**Background**

A firm rents humanoid robots to warehouses, trade fairs and training sites. Customers run them hard: long shifts, falls, and loads swung into obstacles. The firm needs a new joint motor module for hips and knees: motor, reduction gear, output bearing, angle sensing and drive electronics in one housing. Its depots must turn robots round quickly between hires.

**Goals**

- 50 N m continuous at 100 rpm, and 176 N m for 1 s.
- Hold 12 kg at 0.4 m from the axis, limb included.
- Overall reduction of 20:1, which the robot's controllers are set for.
- Free play at the output under 15 arcmin.
- Know the output angle at switch-on, without a homing move.
- A depot fitter can change the electronics with hand tools, without opening the greased gears.
- Factory cost near €450 at 1,500 modules a year.

**Constraints**

- At most 100 mm in diameter, 80 mm long and 1.6 kg, without mating plugs.
- 48 V supply, at most 650 W drawn at the continuous rating.
- The harness ends in an XT30 (2+2) plug with power and CAN FD. The bus must continue to the next joint.
- A 7 mm cable bundle passes through the axis.
- Output link: nine M5 bolts on a 51 mm circle, in three groups 120° apart, 17.5° between neighbours.
- Fixed bracket, on the same end: an 83 mm circle with sixteen M3 screws, 10° to each side of eight equal stations, and eight 4 mm dowels midway between stations.
- Side loads tilt the output with up to 150 N m.
- Dry, dusty indoor sites, 0 to 35 °C.
- The maker has machining, sheet metal, moulding and electronics assembly, and buys in castings, forgings, gears, stampings, printed parts, heat treatment and coatings.

## Design

## What the joint must carry

- Continuous: 50 N m × 10.47 rad/s = 524 W out. The 650 W limit leaves 126 W for losses.
- Payload: 12 kg × 9.81 × 0.4 m = 47 N m, inside the continuous rating.
- At 20:1 and an assumed 92% gear efficiency, the rotor gives 50 / 20 / 0.92 = 2.7 N m at 2,000 rpm, and 9.6 N m at the peak.

## Getting 20:1 round a cable hole

| Option | At the brief's limits | Verdict |
|---|---|---|
| One planetary stage | Ring of about 90 mm gives a sun of 90 / 19 = 4.7 mm, smaller than the cable bundle | out |
| Strain-wave gear | Commonly starts at 30:1; costly flexible gear | out |
| Two planetary stages | Suns large enough for a bore; ordinary gear cutting | chosen |

The input stage has 27, 33 and 93 teeth of module 0.6; the output stage has 24, 30 and 84 of module 0.8. The ratio is (1 + 93/27) × (1 + 84/24) = 20.

A centre tube, bored 8 mm, carries the cables and turns with the output. Both suns run round it. The input sun keeps 2.1 mm of wall between its 10.4 mm bore and its tooth roots.

To save length, the input stage's seat reaches 9 mm into the hollow rotor, and its ring gear lies partly inside the coil ends.

## Motor: heat decides

An outer rotor could have a gap near 85 mm instead of 64 mm, worth (85/64)² = 1.8 times the torque per length. But its coils would sit on a central hub, far from the skin. I choose an inner rotor, with the stator shrunk straight into the housing.

The stator is 85 mm across and 20 mm long, with 24 slots and 28 rotor poles. At 2,000 rpm the field alternates at 14 × 33.3 = 467 Hz, so the laminations are 0.35 mm thick. Rotor surface shear is 2.7 N m / (31.6 mm × 3,970 mm²) = 22 kPa continuous and 76 kPa at the peak.

The shrink of 0.09 mm vanishes near 110 °C, as aluminium outgrows steel. A dowel key backs it.

## The output axis at 176 N m

| Piece | Load | Result |
|---|---|---|
| Motor | 9.6 N m | about 70 A, estimated with saturation |
| Output pins | 176 / 3 / 21.6 mm = 2.72 kN each | 1.36 kN per 6 mm end, 48 MPa shear |
| Output teeth | 1.36 kN per mesh, 10.5 mm wide | 162 MPa × form factor 3.5 = 570 MPa at the root |
| Ring gear keys | 137 N m on four 3 mm dowels | 905 N each, about 53 MPa on the aluminium |
| Main bearing | 150 N m tilt | 290 N m static |

The root stress calls for case-hardened suns and planets.

For tilt, two ball bearings 20 mm apart would each see 150 / 0.02 = 7.5 kN and use a quarter of the allowed length. One crossed roller bearing, 60 × 76 × 8 mm, does it in 8 mm. Shims chosen at assembly let the front ring and flange clamp its two rings.

The link's M5 bolts pass through the flange into the carrier and clamp all three together, so the torque doesn't rest on the flange's own small screws. Planets run on needle cages, to stay within the loss budget.

## Sensing beside a strong magnet rotor

The cable bore rules out a magnet on the axis, and a magnetic ring would sit close to the motor's field. Two inductive tracks on one fixed board read aluminium targets: seven lobes on the rotor, and a half disc on the centre tube. The half disc repeats once a turn, so it gives the angle at switch-on.

## Materials and processes at 1,500 a year

Cost settles two choices. A casting tool for the housing would be spread over few pieces, and every seat would still need machining; so the structure is turned from tube and bar. Ring gears hardened after cutting would need correcting for distortion. I cut them from steel supplied at 32 HRC and broach the teeth last. The guard is moulded all the same, as it needs no machining afterwards.

| Pieces | Material | Process and its demand on shape |
|---|---|---|
| Housing, front ring, rear support, gear seat, flange, output carrier, back plate, input spider | 7075-T6 | turn, mill; related seats in one chucking |
| Cover, spacer, encoder targets | 6061-T6 | turn; mill where needed |
| Suns, planets | 16MnCr5 | turn, hob, harden, grind; the hob needs run-out |
| Ring gears, input carrier | 42CrMo4 | turn, broach right through |
| Centre tube | 42CrMo4 | turn, grind |
| Planet pins | 100Cr6 | turn, harden, grind as needle races |
| Rotor hub; yoke | C45; S355 | turn |
| Laminations | M270-35A | progressive die |
| Magnet comb, guard | PA6-GF30 | mould, drafted fingers and wall; four slides form the openings in the guard's side |
| Three circuit boards; thermal pad | FR4; silicone | etch, place and solder; die cut |

Aluminium also serves the mass limit: steel is nearly three times as dense.

Bought parts include the bearings, needle cages, magnets, lip seal, wave spring, washers, dowels, screws and connectors. Winding isn't among the maker's trades, so a winder must be found.

## Wiring without loose leads

Three 2 mm pins on the coil ends plug into the drive board. The encoder board stacks onto it. At 650 W the supply carries 13.5 A; the socket's 15 A has yet to be confirmed for a hot housing. A second window holds the tuning socket and the onward bus socket. Six transistors press on a thermal pad on the cover.

## Building and opening it

1. Shrink the wound stator into the housing. Fit the gear seat with its ring gear, the spacer, then the output ring gear.
2. Build the rotor with its bearings and rear support. Guide it in on a mandrel, which holds the magnets off the teeth across the 0.4 mm gap.
3. Lower in the greased input stage, then the output stage with the main bearing.
4. Choose the shims; fit the front ring and flange.
5. Bond on the output's encoder target, then fit boards, cover and guard, and calibrate the encoders.

For service, the plugs come out first and the cable bundle is drawn from the bore, as the boards ring it; then four screws free the guard and six the cover. The drive board and then the encoder board come out rearwards, while the gears stay closed behind bearing seals and a lip seal.

## Check against the brief

Keeping hands off all hot metal is missed: the model below has no cover yet for the bracket's hot end or for the guard's two plug openings. That holds up its release.

| Target | Verdict |
|---|---|
| 50 N m at 100 rpm, continuous | to be tested; in a room at 35 °C the path from stator to air, housing wall and bracket together, must be (110 − 35) / 125 = 0.6 K/W or better |
| 176 N m for 1 s | to be tested; estimated to hold 2 s |
| 12 kg at 0.4 m | 47 N m needed; to be tested with the continuous rating, and at standstill, where one phase can take twice its share of the heat |
| 20:1 | met, exactly |
| Play under 15 arcmin | about 12 nominal: 9 from the teeth, 3 from needle clearance; to be tested |
| Angle at switch-on | met by the half-disc track |
| Electronics changed without opening gears | met for the drive and encoder boards if the bundle's end passes the 8 mm bore, which the firm has to confirm, though the encoders must be calibrated again; the terminal board is potted to the coils |
| 100 × 80 mm | met, 98.8 × 76 mm over the guard |
| 1.6 kg | met, 1.44 kg with the guard's 0.05 kg |
| 48 V, 650 W | to be tested; 524 + about 125 W estimated, which spares 1 W, so each loss must be worked out hot |
| Power plug, onward bus | XT30 (2+2) and two-pole CAN sockets fitted; not shown hot: JST GH is rated to 85 °C, so a housing at 110 °C needs another type |
| 7 mm cable bundle | met, 8 mm bore |
| Link and bracket patterns | met: nine M5 on 51 mm, 17.5° apart; sixteen M3 and eight 4 mm dowel holes on 83 mm |
| 150 N m tilt | bearing 290 N m; the front ring's thin lip is to be tested |
| Long shifts, falls, knocks | not shown; teeth see 570 MPa at 176 N m already, so the shock torque must be found, and teeth and pins worked out for it |
| Dust, 0 to 35 °C | gears sealed, but the NBR lip seal bears about 100 °C and must be FKM for 110 °C, and the bearings' own seals must be confirmed for it; board room to be tested |
| €450 at 1,500 a year | not costed; parts and hours must be priced before release; served by machined bar and pre-hardened ring gears |

Weak spots; those with a change or test named stay open:

- **Heat.** On a bracket of 0.8 K/W, 125 W is a rise of 100 K if the skin sheds nothing. From 35 °C that passes the stator fit's 110 °C. The drive reads the winding's thermistor and cuts the current back. Even at 110 °C the housing burns at a touch, so a vented guard stands round its side and rear on four small feet. The slots are 3.5 mm wide and the metal, screw heads included, lies at least 2.5 mm behind the guard's outer face; ISO 13857 asks for 2 mm behind slots of up to 4 mm. A finger still gets through the two plug openings, 18 × 11.4 mm each, and the bracket's hot end and the face it bolts to are bare. Boots that fill the openings have to be worked out with the harness, and the front's guard with the bracket's shape. The guard's own surface temperature, and the 0.6 K/W with the guard on, are to be tested.
- **No brake.** An unpowered limb sags. When power fails or heat cuts the current, that can drop a load or the robot on someone. Locked joints would still let a walking robot topple, so it must work behind a barrier that keeps people farther off than it and its load can fall, and hang in a sling before it is switched off. Both must become conditions of use in the module's manual, and go on its list of equipment for each hire. The firm hasn't agreed to them yet; if its sites can't keep them, the joint needs a brake.
- **Ring gears.** Their teeth aren't nitrided, so wear under rental use needs an endurance test.
- **Openings.** The socket windows have no gaskets, and the flange has a running gap. Window gaskets and a coating on the boards are still to be designed.
- **Deep repair.** The encoder targets are bonded; hot air must free the output's before the rotor or the output stage comes out. The rotor's front bearing is bonded in its seat as well.

design.py (build123d, millimetres) builds the pieces and their assembly, and ends with product, the parts list, where each made piece names the folder of its shop programs. Its other words: bodies: what moves as one, the first standing still; joins: how the copies of a body hold; joints: a tree, each at 0 in the pose drawn; flexible: thin and springy; couples: gears, screws, belts and cables; cables: drawn only; order: each copy with the way it comes from, and how far; show: about six seconds of the product at work; planet: wheels on a carrier; part_of: the larger machine; in_place: wound, tied or threaded where it sits; yearly: how many are made in a year; spec: the ratings, loads, sizes and flows of such a product; drives: what moves each axis; tools: tool points with their payload; tolerances: datums, sizes and fits that matter, by piece. Part 1 of 2:

FILE: design.py
"""Robot joint module, 90 x 70 mm inside its guard: inner-rotor motor, two planetary stages (20:1), two inductive encoders and the drive."""
from math import acos, cos, degrees, dist, pi, radians, sin, tan
from typing import NamedTuple

from build123d import *


class Turned(NamedTuple):
    """A turned blank. base: the height of its underside above the cover's rear face, which is the piece's own z = 0.
    outside, inside: its steps from below, each (diameter, up to height) or (diameter, up to height, lower chamfer, upper chamfer);
    a negative chamfer fills an inside corner."""
    base: float
    outside: list
    inside: list


# ---- General
OUTER_D, LENGTH = 90, 70
EDGE, SEAM = 0.3, 0.15  # chamfers: lead-ins, and the seams on the outside
SLIP, PRESS, TIGHT, BOND = 0.03, 0.02, 0.008, 0.06  # on diameter; TIGHT is k5 under a bearing
PILOT, SHRINK, SLIDE, PIN_PRESS = 0.1, 0.06, 0.01, 0.01  # on diameter: large turned seats, loose and tight; g6 under a ring that must slide; pins up to 4 mm
STATOR_SHRINK, KEY_PLAY = 0.09, 0.04  # the stack stays tight up to 110 C; retaining compound fills the play round a key
SUPPORT_PLAY = 0.04  # middle of H7/g6: the rear support and the cover each centre a bearing, and come off by hand
HOLE_POSITION, SEAT_POSITION = 0.025, 0.03  # diameters of the zones: the input carrier's reamed holes; the turned seats between the output's two bearings
RACE_BORE, RACE_PIN = 0.012, 0.003  # middles of G6 and h5: needles of 1.5 run with 0.015 of clearance
END_PLAY, SHIM_T, SUN_PLAY = 0.2, 0.3, (0.15, 0.1)  # SUN_PLAY: below and above the output sun
PITCH = {2: 0.4, 2.5: 0.45, 3: 0.5, 5: 0.8}  # ISO 261 coarse threads
CLEARANCE = {2: 2.2, 2.5: 2.7, 3: 3.2, 5: 5.2}
CAP_HEAD = {2: (3.8, 1.5), 2.5: (4.5, 2)}  # ISO 4762: head, key
SUNK_HEAD = {2: (4.48, 1.3), 2.5: (5.6, 1.5), 3: (6.72, 2)}  # ISO 10642: head, key
FLANGE_HEAD = (6, 2)  # DIN 7991 M3: head, key
DEEP_SUNK, FLUSH_SUNK = 0.4, 0.1  # countersunk heads below their faces

# ---- Heights above the cover's rear face
SUPPORT_Z, HOUSING_Z, RING_Z, FACE_Z = 2, 5, 65, 69
TAIL_BEARING_Z, COVER_RIM_TOP, DRIVE_Z, DRIVE_TOP = 1.2, 3.6, 4.6, 6.2
WEB_Z, WEB_TOP, SKIRT_TOP, DOME_Z, DOME_TOP = 11.8, 12.8, 15.4, 15.6, 17
ENCODER_Z, ENCODER_TOP, TARGET_Z, HUB_Z = 11.2, 12.2, 12.7, 14
STACK_Z, STACK_TOP = 16, 36
REAR_BEARING_Z, FRONT_BEARING_Z = 18, 27
INPUT_RING_Z, INPUT_CARRIER_Z, LEDGE_Z, OUTPUT_RING_Z = 38, 42.9, 45, 48
MAIN_BEARING_Z, FLANGE_Z = 59.5, 67

# ---- Bought bearings, seal and washers: bore, outside, width
MAIN_BEARING, ROTOR_BEARING, TAIL_BEARING, TUBE_SEAL = (60, 76, 8), (17, 26, 5), (10, 15, 4), (10, 14, 3)
MAIN_SPLIT, ROTOR_SPLIT, TAIL_SPLIT = (67.3, 67.7), (19.9, 20.3), (11.6, 12)  # where the inner ring ends and the outer begins
REAR_BEARING_TOP, FRONT_BEARING_TOP, TAIL_BEARING_TOP = REAR_BEARING_Z + ROTOR_BEARING[2], FRONT_BEARING_Z + ROTOR_BEARING[2], TAIL_BEARING_Z + TAIL_BEARING[2]
INNER_SHOULDER, OUTER_SHOULDER, BEARING_SHIM_T, SEAL_RELIEF = 63.6, 71, 0.2, 0.25  # the shoulders keep clear of the main bearing's seals
INNER_SHIM, OUTER_SHIM = (MAIN_BEARING[0], INNER_SHOULDER, BEARING_SHIM_T), (OUTER_SHOULDER, MAIN_BEARING[1] - PILOT, BEARING_SHIM_T)
MAIN_BEARING_TOP = MAIN_BEARING_Z + MAIN_BEARING[2]
CLAMP_Z = MAIN_BEARING_TOP + BEARING_SHIM_T
INPUT_CAGE, OUTPUT_CAGE, SUN_BUSH = (5, 8, 8), (8, 11, 10), (10, 12, 15)
INPUT_SHIM, OUTPUT_SHIM, SUN_WASHER, WASHER_RECESS = (5, 10, SHIM_T), (8, 14, SHIM_T), (10, 15, 0.5), 0.3
WASHER_PROUD = SUN_WASHER[2] - WASHER_RECESS
WAVE_BORE, WAVE_D, WAVE_T, WAVES, WAVE_FREE = 22, 25.6, 0.3, 3, 1.8

# ---- Housing and fixed face
GROOVES, GROOVE_Z, GROOVE_PITCH, GROOVE_W, GROOVE_DEPTH, GROOVE_BLEND = 5, 25, 8, 5, 0.7, 2
GROOVE_R = (GROOVE_W ** 2 / 4 + GROOVE_DEPTH ** 2) / (2 * GROOVE_DEPTH)
GROOVE_SLOPE = degrees(acos(1 - GROOVE_DEPTH / (GROOVE_R + GROOVE_BLEND)))  # where the hollow meets its blends
GROOVE_HEIGHTS = [GROOVE_Z + k * GROOVE_PITCH for k in range(GROOVES)]
BOLT_R, MOUNT_OFFSET = 41.5, 10
RING_SCREW_ANGLES = range(0, 360, 45)
MOUNT_ANGLES = [a + side * MOUNT_OFFSET for a in RING_SCREW_ANGLES for side in (-1, 1)]
LOCATOR_ANGLES = [a + 22.5 for a in RING_SCREW_ANGLES]
LOCATOR_D, LOCATOR_CLEAR = 4, 4.1  # for the limb's ISO 8734 dowels
LOCATOR_DEPTH, FACE_TAP, FACE_DRILL = 5, 8, 10
NOTCH_R, NOTCH_FLARE, NOTCH_Z, NOTCH_EDGE = 2.7, 13, 66, 0.25
RING_BORE = 67
STATOR_D, GEAR_BORE = 85, 75.6

# ---- Keys: dowels that lie half in each of two pieces
KEY_D, KEY_L, KEY_Z, KEY_ANGLES = 3, 14, 45.3, range(16, 360, 90)  # gear seat and output ring gear, between the fixed face's holes
KEY_MOUTH_D, KEY_MOUTH_Z = 4.2, 62.5
SHORT_KEY_D, SHORT_KEY_L, SHORT_KEY_ANGLES = 2, 4, range(0, 360, 90)  # input ring gear
STATOR_KEY_D, STATOR_KEY_L, STATOR_KEY_TOP, STATOR_KEY_ANGLE = 2.5, 12, 19.8, 217.5  # stator, behind a tooth, and rear support
STATOR_KEY_Z = STATOR_KEY_TOP - STATOR_KEY_L
RING_DOWEL_ANGLE, RING_DOWEL_DEPTH = 61, 2.2  # a short dowel clocks the front ring

# ---- Windows and radial screws
WINDOW_ANGLES = (270, 90)  # the second, for the tuning and bus sockets
WINDOW_W, WINDOW_TOP, WINDOW_FLOOR, WINDOW_R, WINDOW_CORNER = 18, 14.5, 41.5, 1.3, 1
PORT_W, PORT_H, PORT_Z = 14.4, 6, 8.8
RADIAL_Z, RADIAL_OFFSET = 10.5, 20
RADIAL_ANGLES = [a + side * RADIAL_OFFSET for a in range(0, 360, 90) for side in (-1, 1)]

# ---- Output flange
OUTPUT_ANGLE = 17.5
FLANGE_D, CENTRE_BORE, FLANGE_LIP = 66, 8, 0.5
LINK_R, LINK_STEP, LINK_CHAMFER = 25.5, 17.5, 0.6
POST_ANGLES, PLANET_ANGLES = range(0, 360, 120), range(60, 360, 120)
LINK_ANGLES = [a + k * LINK_STEP for a in POST_ANGLES for k in (-1, 0, 1)]
FLANGE_SCREW_R, FLANGE_SCREW_ANGLES = 17, range(30, 360, 60)
RECESS_R, RECESS_RIB, RECESS_ANGLE, RECESS_LAND, RECESS_CORNER, RECESS_DEPTH, RECESS_EDGE = 30.2, 14, 32, 5.7, 1.3, 1, 0.2
DOWEL_R, DOWEL_D, DOWEL_L, DOWEL_Z, DOWEL_POCKET, LINK_TAP, LINK_DRILL = 10, 3, 6, 63, 2.2, 12, 14

# ---- Gears: teeth of sun, planet and ring
PRESSURE_ANGLE = 20
INPUT_MODULE, INPUT_TEETH, INPUT_WIDTH, INPUT_BACKLASH = 0.6, (27, 33, 93), 4.5, 0.02
OUTPUT_MODULE, OUTPUT_TEETH, OUTPUT_WIDTH, OUTPUT_BACKLASH = 0.8, (24, 30, 84), 10.5, 0.02
INPUT_RATIO, OUTPUT_RATIO = 1 + INPUT_TEETH[2] / INPUT_TEETH[0], 1 + OUTPUT_TEETH[2] / OUTPUT_TEETH[0]
INPUT_PIN_R, OUTPUT_PIN_R = INPUT_MODULE * sum(INPUT_TEETH[:2]) / 2, OUTPUT_MODULE * sum(OUTPUT_TEETH[:2]) / 2
INPUT_RING_D, INPUT_RING_BORE, OUTPUT_RING_BORE = 62.4, 54.8, 65.9
INPUT_RING_BACKLASH, OUTPUT_RING_BACKLASH = 0.03, 0.025  # with the thinning above, 9 arcmin at the output
INPUT_RING_TOP, SPACER_D = INPUT_RING_Z + INPUT_WIDTH, 69
INPUT_SUN_TOP, OUTPUT_SUN_TOP = INPUT_CARRIER_Z - WASHER_PROUD - SUN_PLAY[0], MAIN_BEARING_Z - WASHER_PROUD - SUN_PLAY[1]
SHANK_D, SHANK_Z, SUN_SEAT_Z = 12.4, 26, 37.5  # a slip fit under the front rotor bearing
KNURL_D, KNURL_Z = 13, (33.5, 36.5)
SPLINE_D = OUTPUT_MODULE * OUTPUT_TEETH[0]  # the output sun's teeth, turned down to the pitch circle

# ---- Carriers. Each pin is held at both ends, by a piece with three posts and a plate that is dowelled and screwed to them
PLATE_T, SPIDER_T, INPUT_CARRIER_D = 2.5, 2, 48
INPUT_CARRIER_TOP = INPUT_CARRIER_Z + PLATE_T
PLANET_HUB_D, PLANET_HUB_L, HUB_ROOM_D = 11, 2, 13
INPUT_PLANET_Z = INPUT_RING_Z - PLANET_HUB_L
INPUT_ROOM = (INPUT_PLANET_Z - SHIM_T - END_PLAY / 2, INPUT_PLANET_Z + INPUT_CAGE[2] + SHIM_T + END_PLAY / 2)
PIN_END_D, OUTPUT_PIN_END_D = 4, 6
POST_Z = MAIN_BEARING_Z - OUTPUT_WIDTH - 2 * SHIM_T - END_PLAY
OUTPUT_PLANET_Z = POST_Z + SHIM_T + END_PLAY / 2
CARRIER_TOP = FLANGE_Z
INPUT_ROOM_R, PLANET_ROOM_R, SUN_ROOM_D = 11.2, 13.5, 22
BACK_SCREW_R, BACK_TAP, BACK_DRILL = 20.3, 6.5, 8
BACK_SCREW_ANGLES = [a + side * 15 for a in POST_ANGLES for side in (-1, 1)]
POST_DOWEL_D, POST_DOWEL_L, POST_DOWEL_OUT = 4, 8, 2.3
POST_DOWEL_R = SUN_ROOM_D / 2 + 1.5 * POST_DOWEL_D
POST_DOWEL_HOLE = POST_DOWEL_L - POST_DOWEL_OUT
TUBE_D, TUBE_SEAT_D, COLLAR_D, COLLAR_Z, TUBE_FLAT = 10, 11, 13, 66, 0.5

# ---- Motor
SLOTS, POLES, STATOR_BORE, AIR_GAP, LAMINATION_T = 24, 28, 64, 0.4, 0.35
STACK_L = STACK_TOP - STACK_Z
LAMINATIONS = round(STACK_L / LAMINATION_T)
LAMINATION_PITCH = STACK_L / LAMINATIONS  # a sheet with its varnish
TOOTH_W, SLOT_MOUTH, SLOT_START, SLOT_END, SLOT_CORNER = 4, 2, 33, 39.9, 0.3
TOOTH_ANGLES = [(k + 0.5) * 360 / SLOTS for k in range(SLOTS)]
COIL_START, COIL_END, COIL_T = 33.3, 39.4, 2
LINER_T, LINER_END, LINER_CORNER = 0.2, 0.3, 0.4  # epoxy in the slots and on the stack's ends
COIL_BORE = (TOOTH_W + 2 * LINER_T, STACK_L + 2 * LINER_END)
COIL_Z, LINK_BORE, LINK_TOP = STACK_Z - LINER_END - COIL_T, 69.6, 40.4
MAGNET_T, MAGNET_ARC = 2.5, 10.5
MAGNET_R = STATOR_BORE / 2 - AIR_GAP - MAGNET_T
COMB_R, COMB_T, FINGER_SIZE, FINGER_L, FINGER_DRAFT = (28.2, 31.2), 1.5, (1.9, 1.15), 8, 0.5
YOKE_BORE, YOKE_SEAT, HUB_D, HUB_TAIL_D, HUB_FLAT, ROTOR_WEB = 53.8, 54.8, 19.4, 16, 0.3, (23.8, 26.2)
ROTOR_HOLE_R, ROTOR_HOLE_D, ROTOR_HOLE_ANGLES = 18.5, 12, range(0, 360, 60)

# ---- The motor's plug: a terminal board on the coil ends, whose pins meet sockets on the drive board
TERMINAL_R, TERMINAL_ARC, TERMINAL_T, TERMINAL_PLAY = (32, 36.6), (-21, 38), 1.6, 0.4  # the rotor passes inside it
TERMINAL_Z = COIL_Z - TERMINAL_T
LEAD_R, PHASE_ANGLES, PHASE_PIN_D, PHASE_PIN_Z = 34.3, (-15, 0, 15), 2, 5
PHASE_SOCKET_D = 3.2
PHASE_SOCKET = Turned(DRIVE_Z - 0.5, [(PHASE_SOCKET_D, DRIVE_TOP, 0.2, 0), (4, DRIVE_TOP + 0.5, 0, 0), (PHASE_SOCKET_D, 9, 0, 0)], [(PHASE_PIN_D, 9, 0, 0.4)])
SENSOR_ANGLE, SENSOR_SIZE, SENSOR_PLUG_SIZE = 30, (1.6, 0.8, 0.8), (2.5, 2.1)  # the thermistor lies between two coil ends, over its plug

# ---- Rear support, boards and cover
CAVITY_D, TROUGH_R, BAY_W, BAY_END, BAY_CORNER = 75, (27.7, 40.3), 17.2, 40.3, 1.6
DRIVE_SCREW_R, DRIVE_SCREW_ANGLES, BOSS_R, BOSS_CORNER = 33.5, range(45, 360, 90), 3, 2.7
ENCODER_SCREW_R, ENCODER_SCREW_ANGLES = 23.4, range(0, 360, 120)
COVER_SCREW_R, COVER_SCREW_ANGLES, COVER_TAP, COVER_DRILL = 40, range(0, 360, 60), 5, 6.5
DRIVE_D, DRIVE_BORE, TAB_W, TAB_ENDS, TAB_SLOT_W, ENCODER_D, ENCODER_BORE = 74, 19, 15.4, (-39.8, 43.2), 16, 52, 13
COVER_WELL_R, COVER_BOSS_D = 36.2, 18
PAD_X, PAD_SIZE, PAD_CORNER, PAD_T, LAND_TOP = 24.6, (7, 38), 1.5, 1, 2.8
FET_SIZE, FET_OFFSET, PHASE_PITCH = (6, 5, 1), 3.2, 13
FET_PLACES = [(PAD_X, k * PHASE_PITCH + side * FET_OFFSET) for k in (-1, 0, 1) for side in (1, -1)]
ROTOR_LOBES, LOBE_BORE, GAP_START, GAP_CORNER, TARGET_DISC_TOP, VANE_T = 7, 26.8, 11.4, 1.3, 14.9, 0.9
VANE_TOP = TARGET_Z + VANE_T
STACKER_X, STACKER_SIZE, HEADER_H = -22, (5.1, 3.4), 2.5
RELIEF_R, RELIEF_DEPTH = 25.2, 0.5
XT30_SIZE, XT30_FRONT, XT30_WALL, XT30_DEPTH = (13.6, 10, 5.2), 40.1, 0.6, 6.5  # Amass XT30PW (2+2)-M
XT30_PINS_X, XT30_PIN_D, XT30_TIP, XT30_LEG, XT30_LEG_HOLE, BUS_PIN_X = (-4.1, 0.9), 1.8, 39.2, 31.6, 1.8, 4.8
BUS_PIN = (0.6, 1.5)  # diameter and length, deep in the socket
GH_DEPTH, GH_H, GH_FRONT, UART_X, BUS_X = 4.05, 4.25, 42.4, -3.55, 4.15  # JST GH, side entry; the plugs' latches stand out to the housing's skin

# ---- Guard: a moulded cup round the hot housing. Its slots are too narrow for a fingertip to reach the metal
GUARD_Z, GUARD_TOP, GUARD_SEAT_Z, GUARD_T = -6, 68, -1.5, 1.6  # the mouth stays below the fixed face, clear of the bracket
GUARD_D = (97.6, 98.8)  # outside at the floor and at the mouth: the wall is drafted
GUARD_SCREW_ANGLES, GUARD_FOOT_D, GUARD_HEAD_D = (30, 150, 210, 330), 7, 4  # on the cover screws' circle
GUARD_SLOT, GUARD_SLOT_X, GUARD_SLOT_HEIGHTS = (26, 3.5), 15.5, range(20, 63, 7)
GUARD_VENTS, GUARD_VENT_R, GUARD_VENT_L = 12, 24, 16.5
LIFT = -GUARD_Z  # the product stands on its guard, which raises the cover's rear face by this much

# ---- Turned blanks; their inner steps
HOUSING = Turned(HOUSING_Z, [(OUTER_D, RING_Z, SEAM, SEAM)],
                 [(STATOR_D, STACK_TOP), (82, LEDGE_Z - 1.5), (72.5, LEDGE_Z, EDGE, 0.1), (GEAR_BORE, MAIN_BEARING_Z - 0.5), (MAIN_BEARING[1] - PRESS, RING_Z)])
FRONT_RING = Turned(RING_Z, [(OUTER_D, FACE_Z, SEAM, EDGE)], [(MAIN_BEARING[1] + SLIP, CLAMP_Z), (OUTER_SHOULDER, CLAMP_Z + SEAL_RELIEF, 0, 0), (RING_BORE, FACE_Z, 0.1, EDGE)])
FLANGE = Turned(FLANGE_Z, [(MAIN_BEARING[0] - PILOT, CLAMP_Z), (INNER_SHOULDER, CLAMP_Z + SEAL_RELIEF, 0, 0), (FLANGE_D, LENGTH, 0, EDGE)],
                [(TUBE_D, LENGTH - FLANGE_LIP), (CENTRE_BORE, LENGTH, 0, 0.25)])
SUPPORT = Turned(SUPPORT_Z, [(OUTER_D, HOUSING_Z, SEAM, SEAM), (STATOR_D - SUPPORT_PLAY, SKIRT_TOP), (52, DOME_TOP), (30, REAR_BEARING_TOP)],
                 [(CAVITY_D, DRIVE_TOP), (58, WEB_Z), (ENCODER_D + 0.6, ENCODER_TOP), (42, DOME_Z), (21, DOME_TOP), (ROTOR_BEARING[1] + SLIP, REAR_BEARING_TOP)])
COVER = Turned(0, [(OUTER_D, SUPPORT_Z, EDGE, SEAM), (CAVITY_D - SUPPORT_PLAY, COVER_RIM_TOP), (COVER_BOSS_D, TAIL_BEARING_TOP)], [(12.6, TAIL_BEARING_Z), (TAIL_BEARING[1] + SLIP, TAIL_BEARING_TOP)])
GEAR_SEAT = Turned(FRONT_BEARING_Z, [(29.5, FRONT_BEARING_TOP), (52.6, STACK_TOP + 0.5), (65.6, 38.9), (68, 41.2), (72, LEDGE_Z), (GEAR_BORE - SLIP, OUTPUT_RING_Z)],
                   [(ROTOR_BEARING[1] + SLIP, FRONT_BEARING_TOP), (23, 33.1), (50.2, INPUT_RING_Z - 0.5), (58.5, INPUT_RING_Z), (INPUT_RING_D, INPUT_RING_TOP), (SPACER_D, OUTPUT_RING_Z)])
SPACER_TOP = OUTPUT_RING_Z - END_PLAY / 2
SPACER = Turned(INPUT_RING_TOP, [(SPACER_D - PILOT, SPACER_TOP, EDGE, SEAM)], [(60, INPUT_RING_TOP + 1.2), (66, SPACER_TOP, 0, SEAM)])
INPUT_RING = Turned(INPUT_RING_Z, [(INPUT_RING_D + SHRINK, INPUT_RING_TOP)], [(INPUT_RING_BORE, INPUT_RING_TOP)])
OUTPUT_RING = Turned(OUTPUT_RING_Z, [(GEAR_BORE + PRESS, MAIN_BEARING_Z)], [(OUTPUT_RING_BORE, MAIN_BEARING_Z - SHIM_T), (OUTER_SHOULDER, MAIN_BEARING_Z, 0, 0)])
INPUT_SUN = Turned(SHANK_Z, [(SHANK_D - SLIDE, KNURL_Z[0] - 0.5), (KNURL_D + PRESS, SUN_SEAT_Z), (INPUT_MODULE * (INPUT_TEETH[0] + 2), INPUT_SUN_TOP)], [(10.4, INPUT_SUN_TOP)])
OUTPUT_SUN = Turned(INPUT_CARRIER_Z, [(SPLINE_D + PRESS, INPUT_CARRIER_TOP), (OUTPUT_MODULE * (OUTPUT_TEETH[0] + 2), OUTPUT_SUN_TOP, 0.1, EDGE)],
                    [(SUN_WASHER[1] + PILOT, INPUT_CARRIER_Z + WASHER_RECESS, 0, 0), (SUN_BUSH[1], OUTPUT_SUN_TOP, 0.2, 0.2)])
INPUT_PLANET = Turned(0, [(PLANET_HUB_D, PLANET_HUB_L, EDGE, -0.5), (INPUT_MODULE * (INPUT_TEETH[1] + 2), PLANET_HUB_L + INPUT_WIDTH), (PLANET_HUB_D, INPUT_CAGE[2], -0.5, EDGE)],
                      [(INPUT_CAGE[1] + RACE_BORE, INPUT_CAGE[2])])
OUTPUT_PLANET = Turned(0, [(OUTPUT_MODULE * (OUTPUT_TEETH[1] + 2), OUTPUT_WIDTH)], [(OUTPUT_CAGE[1] + RACE_BORE, OUTPUT_WIDTH)])
SPIDER = Turned(INPUT_ROOM[0] - SPIDER_T, [(INPUT_CARRIER_D, INPUT_CARRIER_Z)], [(SUN_ROOM_D, INPUT_CARRIER_Z)])
INPUT_PIN = Turned(SPIDER.base, [(PIN_END_D, INPUT_ROOM[0], 0.2, 0), (INPUT_CAGE[0] - RACE_PIN, INPUT_ROOM[1] - END_PLAY / 2, 0, 0), (PIN_END_D, INPUT_CARRIER_TOP, 0, SEAM)],
                   [(0, INPUT_CARRIER_TOP, 0, 0)])
INPUT_CARRIER = Turned(INPUT_CARRIER_Z, [(INPUT_CARRIER_D, INPUT_CARRIER_TOP)], [(17.8, INPUT_CARRIER_TOP)])
# The carrier is a slip fit in the main bearing when cold, and grows to a light press when hot.
OUTPUT_CARRIER = Turned(POST_Z, [(INNER_SHOULDER, MAIN_BEARING_Z, EDGE, 0), (MAIN_BEARING[0] - PRESS, CARRIER_TOP)],
                        [(SUN_ROOM_D, MAIN_BEARING_Z), (SUN_WASHER[1] + PILOT, MAIN_BEARING_Z + WASHER_RECESS, 0, 0), (TUBE_SEAT_D, COLLAR_Z), (COLLAR_D + 0.4, CARRIER_TOP)])
BACK_PLATE = Turned(POST_Z - PLATE_T, [(57, POST_Z)], [(SUN_ROOM_D, POST_Z)])
OUTPUT_PIN_TOP = CARRIER_TOP - EDGE
OUTPUT_PIN = Turned(BACK_PLATE.base, [(OUTPUT_PIN_END_D, POST_Z + END_PLAY / 2, EDGE, 0), (OUTPUT_CAGE[0] - RACE_PIN, MAIN_BEARING_Z, 0, 0), (OUTPUT_PIN_END_D, OUTPUT_PIN_TOP, 0, EDGE)],
                    [(0, OUTPUT_PIN_TOP, 0, 0)])
TUBE = Turned(0.5, [(TUBE_D - SLIDE, MAIN_BEARING_Z + 0.6), (TUBE_SEAT_D + 2 * PRESS, COLLAR_Z), (COLLAR_D, FLANGE_Z), (TUBE_D - SLIP, LENGTH - FLANGE_LIP)], [(CENTRE_BORE, LENGTH - FLANGE_LIP, EDGE, 0.1)])
TARGET_TOP, SEAL_TOP = REAR_BEARING_Z - 0.5, HUB_Z + TUBE_SEAL[2] + 0.2
YOKE = Turned(STACK_Z, [(2 * MAGNET_R - BOND, STACK_TOP)], [(YOKE_SEAT, ROTOR_WEB[1]), (YOKE_BORE, STACK_TOP, 0, EDGE)])
HUB = Turned(HUB_Z, [(HUB_TAIL_D - BOND, TARGET_TOP), (ROTOR_BEARING[0] + TIGHT, REAR_BEARING_TOP), (HUB_D, ROTOR_WEB[0], 0.1, 0), (YOKE_SEAT + SHRINK, ROTOR_WEB[1], EDGE, 0.2),
                     (HUB_D, FRONT_BEARING_Z, 0, 0.1), (ROTOR_BEARING[0] + TIGHT, FRONT_BEARING_TOP + 0.3), (ROTOR_BEARING[0] - 0.4, SUN_SEAT_Z)],
             [(TUBE_SEAL[1], SEAL_TOP), (11, SHANK_Z - 0.5), (SHANK_D, KNURL_Z[0] - 0.8), (KNURL_D, SUN_SEAT_Z)])
ROTOR_TARGET = Turned(TARGET_Z, [(39.6, TARGET_DISC_TOP), (19, TARGET_TOP)], [(LOBE_BORE, HUB_Z), (HUB_TAIL_D - 1, TARGET_TOP, 0, 0)])
TARGET_BORE, TARGET_LAND_Z = TUBE_D - SLIDE + BOND, VANE_TOP - 3
OUTPUT_TARGET = Turned(TAIL_BEARING_TOP + 0.3, [(12, TARGET_Z), (24.8, VANE_TOP, 0.1, 0.1)], [(TUBE_D + 0.2, TARGET_LAND_Z, 0.2, 0), (TUBE_D - 1.4, VANE_TOP, 0, 0)])
VANE_HUB_D = 14


# ---- Sketch helpers
def polar(r, angle):
    return r * cos(radians(angle)), r * sin(radians(angle))


def circle_of(r, angles):
    return [polar(r, a) for a in angles]


def level(piece, height, down=False):
    """The plane at a height above the cover's rear face, in the piece's own coordinates."""
    return Plane((0, 0, height - piece.base), x_dir=(1, 0, 0), z_dir=(0, 0, -1 if down else 1))


def radial(r, angle, z):
    """A plane that looks outward from the axis; its y is up."""
    return Plane((*polar(r, angle), z), x_dir=(*polar(1, angle + 90), 0), z_dir=(*polar(1, angle), 0))


def contour(piece, inner=False):
    """(radius, z) along the outside or the bore of a blank, from below, with every outer corner chamfered."""
    steps, into = (piece.inside, 1) if inner else (piece.outside, -1)
    points, low = [], 0
    for k, (d, height, *given) in enumerate(steps):
        r, high = d / 2, height - piece.base
        rises = [into * (steps[n][0] - d) / 2 if 0 <= n < len(steps) else 1 for n in (k - 1, k + 1)]
        below, above = given or [max(0, min(EDGE, 0.6 * rise, 0.4 * (high - low))) for rise in rises]
        points += [(r + into * below, low), (r, low + abs(below))] if below else [(r, low)]
        points += [(r, high - abs(above)), (r + into * above, high)] if above else [(r, high)]
        low = high
    return points


def section(piece):
    with BuildSketch(Plane.XZ) as half:
        Polygon(*contour(piece), *reversed(contour(piece, inner=True)), align=None)
    return half.sketch


def half_tooth(module, teeth, r, thinner):
    """Half the angle that an involute tooth spans at radius r."""
    pitch_r, alpha = module * teeth / 2, radians(PRESSURE_ANGLE)
    at_r = acos(min(1, pitch_r * cos(alpha) / r))
    return degrees((pi * module / 2 - thinner) / (2 * pitch_r) + tan(alpha) - alpha - tan(at_r) + at_r)


def flank(module, teeth, root_r, tip_r, thinner, root_fillet=0.0):
    """(radius, angle) along one flank of the tooth on +x, from root to tip."""
    start_r = max(root_r + root_fillet, module * teeth / 2 * cos(radians(PRESSURE_ANGLE)))
    involute = [(r, half_tooth(module, teeth, r, thinner)) for r in (start_r + (tip_r - start_r) * f for f in (0, 0.15, 0.4, 0.7, 1))]
    return [(root_r, involute[0][1] + degrees(0.7 * root_fillet / root_r))] * (start_r > root_r) + involute


def toothed(module, teeth, root_r, tip_r, thinner, root_fillet=0.0):
    """A disc with involute teeth, the first on +x."""
    side, step = flank(module, teeth, root_r, tip_r, thinner, root_fillet), 360 / teeth
    with BuildLine() as tooth:
        for way in (-1, 1):
            points = [polar(r, way * a) for r, a in side]
            ThreePointArc(points[-5], points[-3], points[-1])
            if root_fillet:
                RadiusArc(points[0], points[1], -way * dist(*points[:2]))
            elif len(points) > 5:
                Line(points[0], points[1])
        Line(polar(tip_r, -side[-1][1]), polar(*side[-1]))
        Line(polar(*side[0]), polar(root_r, step - side[0][1]))
    with BuildSketch() as wheel:
        make_face([edge.rotate(Axis.Z, k * step) for k in range(teeth) for edge in tooth.edges()])
    return wheel.sketch


def spur(module, teeth, backlash):
    return toothed(module, teeth, module * (teeth / 2 - 1.25), module * (teeth / 2 + 1.1), backlash, 0.4 * module)


# Broaches: module, teeth, root radius, tip radius, thinning
INPUT_BROACH = (INPUT_MODULE, INPUT_TEETH[2], INPUT_RING_BORE / 2 - 0.05, INPUT_MODULE * (INPUT_TEETH[2] / 2 + 1.25), -INPUT_RING_BACKLASH)
OUTPUT_BROACH = (OUTPUT_MODULE, OUTPUT_TEETH[2], OUTPUT_RING_BORE / 2 - 0.05, OUTPUT_MODULE * (OUTPUT_TEETH[2] / 2 + 1.25), -OUTPUT_RING_BACKLASH)
SPLINE_BROACH = (OUTPUT_MODULE, OUTPUT_TEETH[0], INPUT_CARRIER.inside[0][0] / 2 - 0.05, SPLINE_D / 2, OUTPUT_BACKLASH + PRESS)


def annulus(bore, outside):
    with BuildSketch() as ring:
        Circle(outside / 2)
        Circle(bore / 2, mode=Mode.SUBTRACT)
    return ring.sketch


def key_seats(d, angles, seat):
    with BuildSketch() as seats:
        with Locations(circle_of(d / 2, angles)):
            Circle(seat / 2)
    return seats.sketch


def sector(r, start, end):
    with BuildSketch() as wedge:
        Polygon((0, 0), polar(r, start), polar(r, (start + end) / 2), polar(r, end), align=None)
    return wedge.sketch


def beyond_flat(d, flat):
    """What a flat of that depth, on -x, takes off a round."""
    with BuildSketch() as shape:
        with Locations((flat - d / 2, 0)):
            Rectangle(d, d, align=(Align.MAX, Align.CENTER))
    return shape.sketch


def flatted(d, flat):
    with BuildSketch() as shape:
        Circle(d / 2)
        add(beyond_flat(d, flat), mode=Mode.SUBTRACT)
    return shape.sketch


def groove():
    """The section of one of the housing's grooves with its blends; its middle is on the x axis."""
    half = polar(GROOVE_R + GROOVE_BLEND, GROOVE_SLOPE)[1]
    x, y = polar(GROOVE_R, GROOVE_SLOPE)
    skin, floor = OUTER_D / 2, OUTER_D / 2 - GROOVE_DEPTH
    with BuildSketch() as shape:
        with BuildLine():
            ThreePointArc((floor + GROOVE_R - x, -y), (floor, 0), (floor + GROOVE_R - x, y))
            for side in (-1, 1):
                RadiusArc((floor + GROOVE_R - x, side * y), (skin, side * half), -side * GROOVE_BLEND)
            Polyline((skin, -half), (skin + 1, -half), (skin + 1, half), (skin, half))
        make_face()
    return shape.sketch


def screw_notch(r=NOTCH_R):
    """The flared notch round the ring screw on +x."""
    x, y = polar(r, 90 + NOTCH_FLARE)
    run, rise = polar(3 * NOTCH_R, NOTCH_FLARE)
    with BuildSketch() as notch:
        with BuildLine():
            ThreePointArc((BOLT_R + x, y), (BOLT_R - r, 0), (BOLT_R + x, -y))
            Polyline((BOLT_R + x, -y), (BOLT_R + x + run, -y - rise), (BOLT_R + x + run, y + rise), (BOLT_R + x, y))
        make_face()
    return notch.sketch


def flange_recesses():
    """The pair of recesses on each side of +x, which keep clear of a group of link holes and its two screws."""
    planet = PLANET_ANGLES[0]
    with BuildSketch() as pair:
        Circle(RECESS_R)
        add(sector(FLANGE_D, planet - RECESS_ANGLE, planet), mode=Mode.INTERSECT)
        Rectangle(FLANGE_D, RECESS_RIB, rotation=planet, mode=Mode.SUBTRACT)
        with Locations(polar(LINK_R, LINK_STEP), polar(FLANGE_SCREW_R, FLANGE_SCREW_ANGLES[0])):
            Circle(RECESS_LAND, mode=Mode.SUBTRACT)
        fillet(pair.vertices(), RECESS_CORNER)
        mirror(about=Plane.XZ)
    return pair.sketch


def window_recesses():
    """The two flats at the windows, seen along the axis."""
    with BuildSketch() as flats:
        with PolarLocations(WINDOW_FLOOR, len(WINDOW_ANGLES), WINDOW_ANGLES[0]):
            RectangleRounded(8, WINDOW_W, WINDOW_R, align=(Align.MIN, Align.CENTER))
    return flats.sketch


def socket_bays():
    """The bay on +y is open to its window, for the drive board's tab."""
    with BuildSketch() as bays:
        RectangleRounded(BAY_W, 2 * BAY_END, BAY_CORNER)
        Rectangle(TAB_SLOT_W, OUTER_D / 2, align=(Align.CENTER, Align.MIN))
    return bays.sketch


def board_room():
    """The room above the drive board, with its four screw bosses."""
    with BuildSketch() as room:
        Circle(CAVITY_D / 2 - 0.3)
        with PolarLocations(DRIVE_SCREW_R + BOSS_R, len(DRIVE_SCREW_ANGLES), DRIVE_SCREW_ANGLES[0]):
            SlotCenterToCenter(2 * BOSS_R, 2 * BOSS_R, mode=Mode.SUBTRACT)
        fillet([v for v in room.vertices() if dist((v.X, v.Y), (0, 0)) > DRIVE_D / 2 and abs(v.Y) > 1], BOSS_CORNER)
    return room.sketch


def encoder_relief():
    """Leaves three pads for the encoder board, so that its vias stand clear of the metal."""
    with BuildSketch() as relief:
        Circle(RELIEF_R)
        with PolarLocations(RELIEF_R + BOSS_R, len(ENCODER_SCREW_ANGLES)):
            Circle(2.5 * BOSS_R, mode=Mode.SUBTRACT)
        fillet([v for v in relief.vertices() if dist((v.X, v.Y), (0, 0)) > RELIEF_R - 0.01], BOSS_CORNER)
    return relief.sketch


def terminal_outline(play=0.0):
    """The terminal board or, with play, its window in the rear support."""
    more = degrees(play / LEAD_R)
    with BuildSketch() as outline:
        add(annulus(2 * (TERMINAL_R[0] - play), 2 * (TERMINAL_R[1] + play)))
        add(sector(OUTER_D, TERMINAL_ARC[0] - more, TERMINAL_ARC[1] + more), mode=Mode.INTERSECT)
        fillet(outline.vertices(), 1.2 + play)
    return outline.sketch


def cover_well():
    """The room under the drive board's transistors, sockets and screws."""
    return annulus(COVER_BOSS_D + 1, 2 * COVER_WELL_R)


def pad_land():
    """Stands in the well and carries the thermal pad."""
    with BuildSketch() as land:
        with Locations((PAD_X, 0)):
            RectangleRounded(*PAD_SIZE, PAD_CORNER)
    return land.sketch


def lobe_gap():
    """The gap on +x between two lobes of the rotor target."""
    with BuildSketch() as gap:
        add(sector(ENCODER_D / 2, -90 / ROTOR_LOBES, 90 / ROTOR_LOBES))
        with Locations((GAP_START, 0)):
            Rectangle(ENCODER_D, ENCODER_D, align=(Align.MAX, Align.CENTER), mode=Mode.SUBTRACT)
        fillet(gap.vertices().group_by(Axis.X)[0], GAP_CORNER)
    return gap.sketch


def vane():
    """The output target's half disc."""
    with BuildSketch() as half:
        Rectangle(LOBE_BORE, LOBE_BORE, align=(Align.MIN, Align.CENTER))
        Circle(VANE_HUB_D / 2)
        fillet([v for v in half.vertices() if abs(abs(v.Y) - VANE_HUB_D / 2) < 0.01], 2.2)
    return half.sketch


def slot_corners():
    """The stator slot on +x: (x, y, corner radius), from its mouth round to its mouth."""
    half = radians(180 / SLOTS)
    side = [(STATOR_BORE / 2 - 1, SLOT_MOUTH / 2, SLOT_CORNER), (SLOT_START, SLOT_MOUTH / 2, SLOT_CORNER)]
    side += [(x, x * tan(half) - TOOTH_W / 2 / cos(half), SLOT_CORNER) for x in (SLOT_START, SLOT_END)]
    return [(x, -y, r) for x, y, r in side] + side[::-1]


def stator_slot():
    with BuildSketch() as slot:
        Polygon(*[(x, y) for x, y, _ in slot_corners()], align=None)
        fillet(slot.vertices(), SLOT_CORNER)
    return slot.sketch


def stator_outline():
    with BuildSketch() as sheet:
        add(annulus(STATOR_BORE, STATOR_D + STATOR_SHRINK))
        with PolarLocations(0, SLOTS):
            add(stator_slot(), mode=Mode.SUBTRACT)
        add(stator_key_seat(), mode=Mode.SUBTRACT)
    return sheet.sketch


def stator_key_seat():
    return key_seats(STATOR_D, [STATOR_KEY_ANGLE], STATOR_KEY_D + KEY_PLAY)


def drive_outline():
    with BuildSketch() as board:
        Circle(DRIVE_D / 2)
        with Locations((0, TAB_ENDS[0])):
            Rectangle(TAB_W, TAB_ENDS[1] - TAB_ENDS[0], align=(Align.CENTER, Align.MIN))
        fillet([v for v in board.vertices() if abs(v.Y) > 1], 1)
        Circle(DRIVE_BORE / 2, mode=Mode.SUBTRACT)
    return board.sketch


# ---- The outside
def make_housing():
    with BuildPart() as housing:
        revolve(section(HOUSING), Axis.Z)
        with BuildSketch(Plane.XZ):
            with Locations([(0, z - HOUSING_Z) for z in GROOVE_HEIGHTS]):
                add(groove())
        revolve(axis=Axis.Z, mode=Mode.SUBTRACT)
        with BuildSketch(Plane.XZ):
            RectangleRounded(WINDOW_W, 2 * (WINDOW_TOP - HOUSING_Z), WINDOW_CORNER)
        extrude(amount=OUTER_D, both=True, mode=Mode.SUBTRACT)
        with Locations([radial(OUTER_D / 2, a, RADIAL_Z - HOUSING_Z) for a in RADIAL_ANGLES]):
            CounterSinkHole(CLEARANCE[3] / 2, SUNK_HEAD[3][0] / 2 + DEEP_SUNK, 4, 90)
        with Locations(level(HOUSING, RING_Z)):  # threads and dowel holes under the front ring
            for thread, angles in ((2.5, RING_SCREW_ANGLES), (3, MOUNT_ANGLES)):
                with Locations(circle_of(BOLT_R, angles)):
                    Hole(thread / 2, FACE_TAP)
                    Hole((thread - PITCH[thread]) / 2, FACE_DRILL)
            with Locations(circle_of(BOLT_R, LOCATOR_ANGLES)):
                CounterSinkHole(LOCATOR_D / 2, LOCATOR_D / 2 + EDGE, LOCATOR_DEPTH, 90)
            with Locations(polar(BOLT_R, RING_DOWEL_ANGLE)):
                CounterSinkHole((SHORT_KEY_D + SLIP) / 2, SHORT_KEY_D / 2 + SEAM, RING_DOWEL_DEPTH, 90)
        for seat, floor in ((KEY_D + KEY_PLAY, KEY_Z), (KEY_MOUTH_D, KEY_MOUTH_Z)):
            with BuildSketch(level(HOUSING, floor)):
                add(key_seats(GEAR_BORE, KEY_ANGLES, seat))
            extrude(amount=RING_Z - floor, mode=Mode.SUBTRACT)
        extrude(stator_key_seat(), STATOR_KEY_TOP - HOUSING_Z, mode=Mode.SUBTRACT)
    return housing.part


def make_front_ring():
    with BuildPart() as ring:
        revolve(section(FRONT_RING), Axis.Z)
        with BuildSketch(level(FRONT_RING, NOTCH_Z)):
            with PolarLocations(0, len(RING_SCREW_ANGLES)):
                add(screw_notch())
        extrude(amount=FACE_Z - NOTCH_Z, mode=Mode.SUBTRACT)
        for angle in RING_SCREW_ANGLES:
            for grown, height in ((0, FACE_Z - NOTCH_EDGE), (NOTCH_EDGE, FACE_Z)):
                with BuildSketch(level(FRONT_RING, height)):
                    add(screw_notch(NOTCH_R + grown), rotation=angle)
            loft(ruled=True, mode=Mode.SUBTRACT)
        with Locations(level(FRONT_RING, FACE_Z)):
            with Locations(circle_of(BOLT_R, RING_SCREW_ANGLES)):
                Hole(CLEARANCE[2.5] / 2)
            for d, angles in ((CLEARANCE[3], MOUNT_ANGLES), (LOCATOR_CLEAR, LOCATOR_ANGLES)):
                with Locations(circle_of(BOLT_R, angles)):
                    CounterSinkHole(d / 2, d / 2 + EDGE, counter_sink_angle=90)
        with Locations(level(FRONT_RING, RING_Z, down=True)):
            with Locations(polar(BOLT_R, -RING_DOWEL_ANGLE)):
                CounterSinkHole((SHORT_KEY_D + SLIP) / 2, SHORT_KEY_D / 2 + SEAM, RING_DOWEL_DEPTH, 90)
    return ring.part


def make_output_flange():
    with BuildPart() as flange:
        revolve(section(FLANGE), Axis.Z)
        with BuildSketch(level(FLANGE, LENGTH)):
            with PolarLocations(0, len(POST_ANGLES)):
                add(flange_recesses())
        extrude(amount=-RECESS_DEPTH, mode=Mode.SUBTRACT)
        face = flange.faces().sort_by(Axis.Z)[-1]
        chamfer([e for rim in face.inner_wires() if len(rim.edges()) > 1 for e in rim.edges()], RECESS_EDGE)
        with Locations(level(FLANGE, LENGTH)):
            with Locations(circle_of(LINK_R, LINK_ANGLES)):
                CounterSinkHole(CLEARANCE[5] / 2, CLEARANCE[5] / 2 + LINK_CHAMFER, counter_sink_angle=90)
            with Locations(circle_of(FLANGE_SCREW_R, FLANGE_SCREW_ANGLES)):
                CounterSinkHole(CLEARANCE[3] / 2, FLANGE_HEAD[0] / 2 + DEEP_SUNK, counter_sink_angle=90)
        with Locations(circle_of(DOWEL_R, POST_ANGLES)):
            Hole((DOWEL_D + KEY_PLAY) / 2, DOWEL_POCKET)
    return flange.part


def make_rear_support():
    with BuildPart() as support:
        revolve(section(SUPPORT), Axis.Z)
        extrude(window_recesses(), WINDOW_TOP - SUPPORT_Z, mode=Mode.SUBTRACT)
        with BuildSketch():
            add(board_room())
            add(socket_bays())
        extrude(amount=WEB_Z - SUPPORT_Z, mode=Mode.SUBTRACT)
        with BuildSketch(level(SUPPORT, ENCODER_TOP)):
            add(encoder_relief())
        extrude(amount=RELIEF_DEPTH, mode=Mode.SUBTRACT)
        with BuildSketch(level(SUPPORT, WEB_TOP)):  # trough for the coil ends
            add(annulus(2 * TROUGH_R[0], 2 * TROUGH_R[1]))
        extrude(amount=SKIRT_TOP - WEB_TOP, mode=Mode.SUBTRACT)
        extrude(terminal_outline(TERMINAL_PLAY), WEB_TOP - SUPPORT_Z, mode=Mode.SUBTRACT)
        with BuildSketch(level(SUPPORT, STATOR_KEY_Z - END_PLAY)):
            add(stator_key_seat())
        extrude(amount=STATOR_KEY_L, mode=Mode.SUBTRACT)
        with BuildSketch(radial(WINDOW_FLOOR, WINDOW_ANGLES[0], PORT_Z - SUPPORT_Z)):
            RectangleRounded(PORT_W, PORT_H, WINDOW_R)
        extrude(amount=-2, mode=Mode.SUBTRACT)
        with Locations([radial(STATOR_D / 2, a, RADIAL_Z - SUPPORT_Z) for a in RADIAL_ANGLES]):
            Hole(3 / 2, 6)
        with Locations(circle_of(COVER_SCREW_R, [*COVER_SCREW_ANGLES, *GUARD_SCREW_ANGLES])):
            Hole(2 / 2, COVER_TAP)
            Hole((2 - PITCH[2]) / 2, COVER_DRILL)
        with Locations(circle_of(DRIVE_SCREW_R, DRIVE_SCREW_ANGLES) + circle_of(ENCODER_SCREW_R, ENCODER_SCREW_ANGLES)):
            Hole(2 / 2)
    return support.part


def make_rear_cover():
    with BuildPart() as cover:
        revolve(section(COVER), Axis.Z)
        extrude(window_recesses(), SUPPORT_Z, mode=Mode.SUBTRACT)
        with BuildSketch(level(COVER, SUPPORT_Z)):
            add(cover_well())
        extrude(amount=COVER_RIM_TOP - SUPPORT_Z, mode=Mode.SUBTRACT)
        extrude(pad_land(), LAND_TOP)
        with Locations(level(COVER, 0, down=True)):
            with Locations(circle_of(COVER_SCREW_R, COVER_SCREW_ANGLES)):
                CounterSinkHole(CLEARANCE[2] / 2, SUNK_HEAD[2][0] / 2 + FLUSH_SUNK, counter_sink_angle=90)
        with Locations(circle_of(COVER_SCREW_R, GUARD_SCREW_ANGLES)):
            Hole(CLEARANCE[2] / 2)
    return cover.part


def make_guard():
    """The openings in its wall all run along x or y, for the mould's four slides."""
    low, high, top, bore = GUARD_D[0] / 2, GUARD_D[1] / 2, GUARD_TOP - GUARD_Z, CENTRE_BORE / 2
    with BuildPart() as guard:
        with BuildSketch(Plane.XZ):
            Polygon((bore + EDGE, 0), (low - 1, 0), (low, 1), (high, top), (high - GUARD_T, top), (low - GUARD_T, GUARD_T),
                    (bore + EDGE, GUARD_T), (bore, GUARD_T - EDGE), (bore, EDGE), align=None)
        revolve(axis=Axis.Z)
        with Locations([(x, y, GUARD_T) for x, y in circle_of(COVER_SCREW_R, GUARD_SCREW_ANGLES)]):  # feet on the cover
            Cone(GUARD_FOOT_D / 2 + 0.1, GUARD_FOOT_D / 2, -GUARD_Z - GUARD_T, align=ON_FLOOR)
        with BuildSketch():
            with PolarLocations(GUARD_VENT_R, GUARD_VENTS):
                SlotCenterToCenter(GUARD_VENT_L, GUARD_SLOT[1])
        extrude(amount=GUARD_T, mode=Mode.SUBTRACT)
        with BuildSketch():  # the screw heads lie deep, as they are hot too
            with Locations(circle_of(COVER_SCREW_R, GUARD_SCREW_ANGLES)):
                Circle(GUARD_HEAD_D / 2)
        extrude(amount=GUARD_SEAT_Z - GUARD_Z, mode=Mode.SUBTRACT)
        with Locations(circle_of(COVER_SCREW_R, GUARD_SCREW_ANGLES)):
            Hole(CLEARANCE[2] / 2)
        for side in (Plane.XZ, Plane.YZ):
            with BuildSketch(side):
                with Locations([(way * GUARD_SLOT_X, z - GUARD_Z) for way in (-1, 1) for z in GUARD_SLOT_HEIGHTS]):
                    RectangleRounded(*GUARD_SLOT, 1)
            extrude(amount=OUTER_D, both=True, mode=Mode.SUBTRACT)
        with BuildSketch(Plane.XZ):  # for the plugs
            with Locations((0, PORT_Z - GUARD_Z)):
                RectangleRounded(WINDOW_W, 2 * (WINDOW_TOP - PORT_Z), WINDOW_R)
        extrude(amount=OUTER_D, both=True, mode=Mode.SUBTRACT)
    return guard.part


def make_centre_tube():
    with BuildPart() as tube:
        revolve(section(TUBE), Axis.Z)
        with BuildSketch():  # the flat clocks the encoder target, and its end stops it
            add(beyond_flat(TUBE_D - SLIDE, TUBE_FLAT))
        extrude(amount=VANE_TOP - TUBE.base, mode=Mode.SUBTRACT)
    return tube.part


# ---- The reducer
def make_gear_seat():
    with BuildPart() as seat:
        revolve(section(GEAR_SEAT), Axis.Z)
        with BuildSketch():
            add(key_seats(GEAR_BORE, KEY_ANGLES, KEY_D + KEY_PLAY))
        extrude(amount=OUTPUT_RING_Z - GEAR_SEAT.base, mode=Mode.SUBTRACT)
        with BuildSketch(level(GEAR_SEAT, INPUT_RING_TOP - SHORT_KEY_L)):
            add(key_seats(INPUT_RING_D, SHORT_KEY_ANGLES, SHORT_KEY_D + KEY_PLAY))
        extrude(amount=KEY_L, mode=Mode.SUBTRACT)
    return seat.part


def make_input_ring_gear():
    with BuildPart() as gear:
        revolve(section(INPUT_RING), Axis.Z)
        extrude(key_seats(INPUT_RING_D, SHORT_KEY_ANGLES, SHORT_KEY_D), INPUT_WIDTH, mode=Mode.SUBTRACT)
        extrude(toothed(*INPUT_BROACH), INPUT_WIDTH, mode=Mode.SUBTRACT)
    return gear.part


def make_ring_spacer():
    """Shuts in the input ring gear and its keys when the warm seat lets go of them."""
    with BuildPart() as spacer:
        revolve(section(SPACER), Axis.Z)
    return spacer.part


def make_output_ring_gear():
    with BuildPart() as gear:
        revolve(section(OUTPUT_RING), Axis.Z)
        extrude(key_seats(GEAR_BORE, KEY_ANGLES, KEY_D), KEY_L, mode=Mode.SUBTRACT)
        extrude(toothed(*OUTPUT_BROACH), KEY_L, mode=Mode.SUBTRACT)
    return gear.part


def make_input_sun():
    """Its shank is knurled between the heights KNURL_Z, clear of the bearing, and pressed into the rotor hub."""
    with BuildPart() as gear:
        revolve(section(INPUT_SUN), Axis.Z)
        extrude(spur(INPUT_MODULE, INPUT_TEETH[0], INPUT_BACKLASH), INPUT_SUN_TOP - SHANK_Z, mode=Mode.INTERSECT)
    return gear.part


def make_output_sun():
    with BuildPart() as gear:
        revolve(section(OUTPUT_SUN), Axis.Z)
        extrude(spur(OUTPUT_MODULE, OUTPUT_TEETH[0], OUTPUT_BACKLASH), OUTPUT_SUN_TOP - INPUT_CARRIER_Z, mode=Mode.INTERSECT)
    return gear.part


def make_input_planet():
    with BuildPart() as gear:
        revolve(section(INPUT_PLANET), Axis.Z)
        extrude(spur(INPUT_MODULE, INPUT_TEETH[1], INPUT_BACKLASH), INPUT_CAGE[2], mode=Mode.INTERSECT)
    return gear.part


def make_output_planet():
    with BuildPart() as gear:
        revolve(section(OUTPUT_PLANET), Axis.Z)
        extrude(spur(OUTPUT_MODULE, OUTPUT_TEETH[1], OUTPUT_BACKLASH), OUTPUT_WIDTH, mode=Mode.INTERSECT)
    return gear.part


def make_input_pin():
    with BuildPart() as pin:
        revolve(section(INPUT_PIN), Axis.Z)
    return pin.part


def make_output_pin():
    with BuildPart() as pin:
        revolve(section(OUTPUT_PIN), Axis.Z)
    return pin.part


def make_input_carrier():
    with BuildPart() as carrier:
        revolve(section(INPUT_CARRIER), Axis.Z)
        extrude(toothed(*SPLINE_BROACH), PLATE_T, mode=Mode.SUBTRACT)
        with Locations(level(INPUT_CARRIER, INPUT_CARRIER_Z, down=True)):
            with Locations(circle_of(INPUT_PIN_R, PLANET_ANGLES)):
                CounterBoreHole((PIN_END_D + SLIP) / 2, HUB_ROOM_D / 2, INPUT_ROOM[1] - INPUT_CARRIER_Z)
            with Locations(circle_of(POST_DOWEL_R, POST_ANGLES)):
                CounterSinkHole((POST_DOWEL_D + SLIP) / 2, POST_DOWEL_D / 2 + EDGE, counter_sink_angle=90)
        with Locations(level(INPUT_CARRIER, INPUT_CARRIER_TOP)):
            with Locations(circle_of(BACK_SCREW_R, BACK_SCREW_ANGLES)):
                CounterSinkHole(CLEARANCE[2.5] / 2, SUNK_HEAD[2.5][0] / 2 + FLUSH_SUNK, counter_sink_angle=90)
    return carrier.part

def make_input_spider():
    with BuildPart() as spider:
        revolve(section(SPIDER), Axis.Z)
        with BuildSketch(level(SPIDER, INPUT_ROOM[0])):
            with Locations(circle_of(INPUT_PIN_R, PLANET_ANGLES)):
                Circle(INPUT_ROOM_R)
        extrude(amount=INPUT_CARRIER_Z - INPUT_ROOM[0], mode=Mode.SUBTRACT)
        with Locations(level(SPIDER, INPUT_ROOM[0])):
            with Locations(circle_of(INPUT_PIN_R, PLANET_ANGLES)):
                CounterSinkHole((PIN_END_D - PIN_PRESS) / 2, PIN_END_D / 2 + SEAM, counter_sink_angle=90)
        with Locations(level(SPIDER, INPUT_CARRIER_Z)):
            with Locations(circle_of(POST_DOWEL_R, POST_ANGLES)):
                CounterSinkHole((POST_DOWEL_D - PIN_PRESS) / 2, POST_DOWEL_D / 2 + SEAM, POST_DOWEL_HOLE, 90)
            with Locations(circle_of(BACK_SCREW_R, BACK_SCREW_ANGLES)):
                Hole(2.5 / 2, BACK_TAP)
                Hole((2.5 - PITCH[2.5]) / 2)
    return spider.part


def make_output_carrier():
    with BuildPart() as carrier:
        revolve(section(OUTPUT_CARRIER), Axis.Z)
        with BuildSketch():
            with Locations(circle_of(OUTPUT_PIN_R, PLANET_ANGLES)):
                Circle(PLANET_ROOM_R)
        extrude(amount=MAIN_BEARING_Z - POST_Z, mode=Mode.SUBTRACT)
        with Locations(level(OUTPUT_CARRIER, MAIN_BEARING_Z, down=True)):
            with Locations(circle_of(OUTPUT_PIN_R, PLANET_ANGLES)):
                CounterSinkHole((OUTPUT_PIN_END_D - PRESS) / 2, OUTPUT_PIN_END_D / 2 + SEAM, counter_sink_angle=90)
        with Locations(level(OUTPUT_CARRIER, CARRIER_TOP)):
            with Locations(circle_of(DOWEL_R, POST_ANGLES)):
                CounterSinkHole((DOWEL_D - PIN_PRESS) / 2, DOWEL_D / 2 + EDGE, CARRIER_TOP - DOWEL_Z, 90)
            with Locations(circle_of(FLANGE_SCREW_R, FLANGE_SCREW_ANGLES)):
                Hole(3 / 2)
            with Locations(circle_of(LINK_R, LINK_ANGLES)):  # M5 for the limb's bolts; blind, to keep the grease in
                Hole(5 / 2, LINK_TAP)
                Hole((5 - PITCH[5]) / 2, LINK_DRILL)
        with Locations(circle_of(BACK_SCREW_R, BACK_SCREW_ANGLES)):
            Hole(2.5 / 2, BACK_TAP)
            Hole((2.5 - PITCH[2.5]) / 2, BACK_DRILL)
        with Locations(level(OUTPUT_CARRIER, POST_Z, down=True)):
            with Locations(circle_of(POST_DOWEL_R, POST_ANGLES)):
                CounterSinkHole((POST_DOWEL_D - PIN_PRESS) / 2, POST_DOWEL_D / 2 + SEAM, POST_DOWEL_HOLE, 90)
    return carrier.part


def make_back_plate():
    with BuildPart() as plate:
        revolve(section(BACK_PLATE), Axis.Z)
        with Locations(level(BACK_PLATE, POST_Z)):
            for d, r, angles in ((OUTPUT_PIN_END_D, OUTPUT_PIN_R, PLANET_ANGLES), (POST_DOWEL_D, POST_DOWEL_R, POST_ANGLES)):
                with Locations(circle_of(r, angles)):
                    CounterSinkHole((d + SLIP) / 2, d / 2 + EDGE, counter_sink_angle=90)
        with Locations(level(BACK_PLATE, BACK_PLATE.base, down=True)):
            with Locations(circle_of(BACK_SCREW_R, BACK_SCREW_ANGLES)):
                CounterSinkHole(CLEARANCE[2.5] / 2, SUNK_HEAD[2.5][0] / 2 + FLUSH_SUNK, counter_sink_angle=90)
    return plate.part


# ---- The motor
def make_lamination():
    with BuildPart() as lamination:
        extrude(stator_outline(), LAMINATION_T)
    return lamination.part


def make_slot_insulation():
    """Epoxy, sprayed as powder and cured on the stack; it rounds the corners that the wire is drawn over."""
    with BuildPart() as coat:
        with BuildSketch(*[radial(SLOT_START, angle, STACK_L / 2) for angle in TOOTH_ANGLES]):
            RectangleRounded(*COIL_BORE, LINER_CORNER)
        extrude(amount=SLOT_END - SLOT_START)
        with BuildSketch(Plane.XY.offset(-LINER_END)):
            add(annulus(2 * (SLOT_END - LINER_T), 2 * (SLOT_END + LINER_END)))
        extrude(amount=COIL_BORE[1])
        extrude(stator_outline(), STACK_L, mode=Mode.SUBTRACT)
    return coat.part


def make_winding():
    """Twenty turns in three layers on each tooth. The links that join them in star, two paths to a phase, lie on the front coil ends."""
    with BuildPart() as winding:
        with BuildSketch(*[radial(COIL_START, angle, STACK_L / 2) for angle in TOOTH_ANGLES]):
            RectangleRounded(COIL_BORE[0] + 2 * COIL_T, COIL_BORE[1] + 2 * COIL_T, COIL_T + LINER_CORNER)
            RectangleRounded(*COIL_BORE, LINER_CORNER, mode=Mode.SUBTRACT)
        extrude(amount=COIL_END - COIL_START)
        with BuildSketch(Plane.XY.offset(LINK_TOP - STACK_Z)):
            add(annulus(LINK_BORE, 2 * COIL_END - 0.4))
        extrude(amount=STACK_TOP + COIL_T - LINK_TOP)
    return winding.part
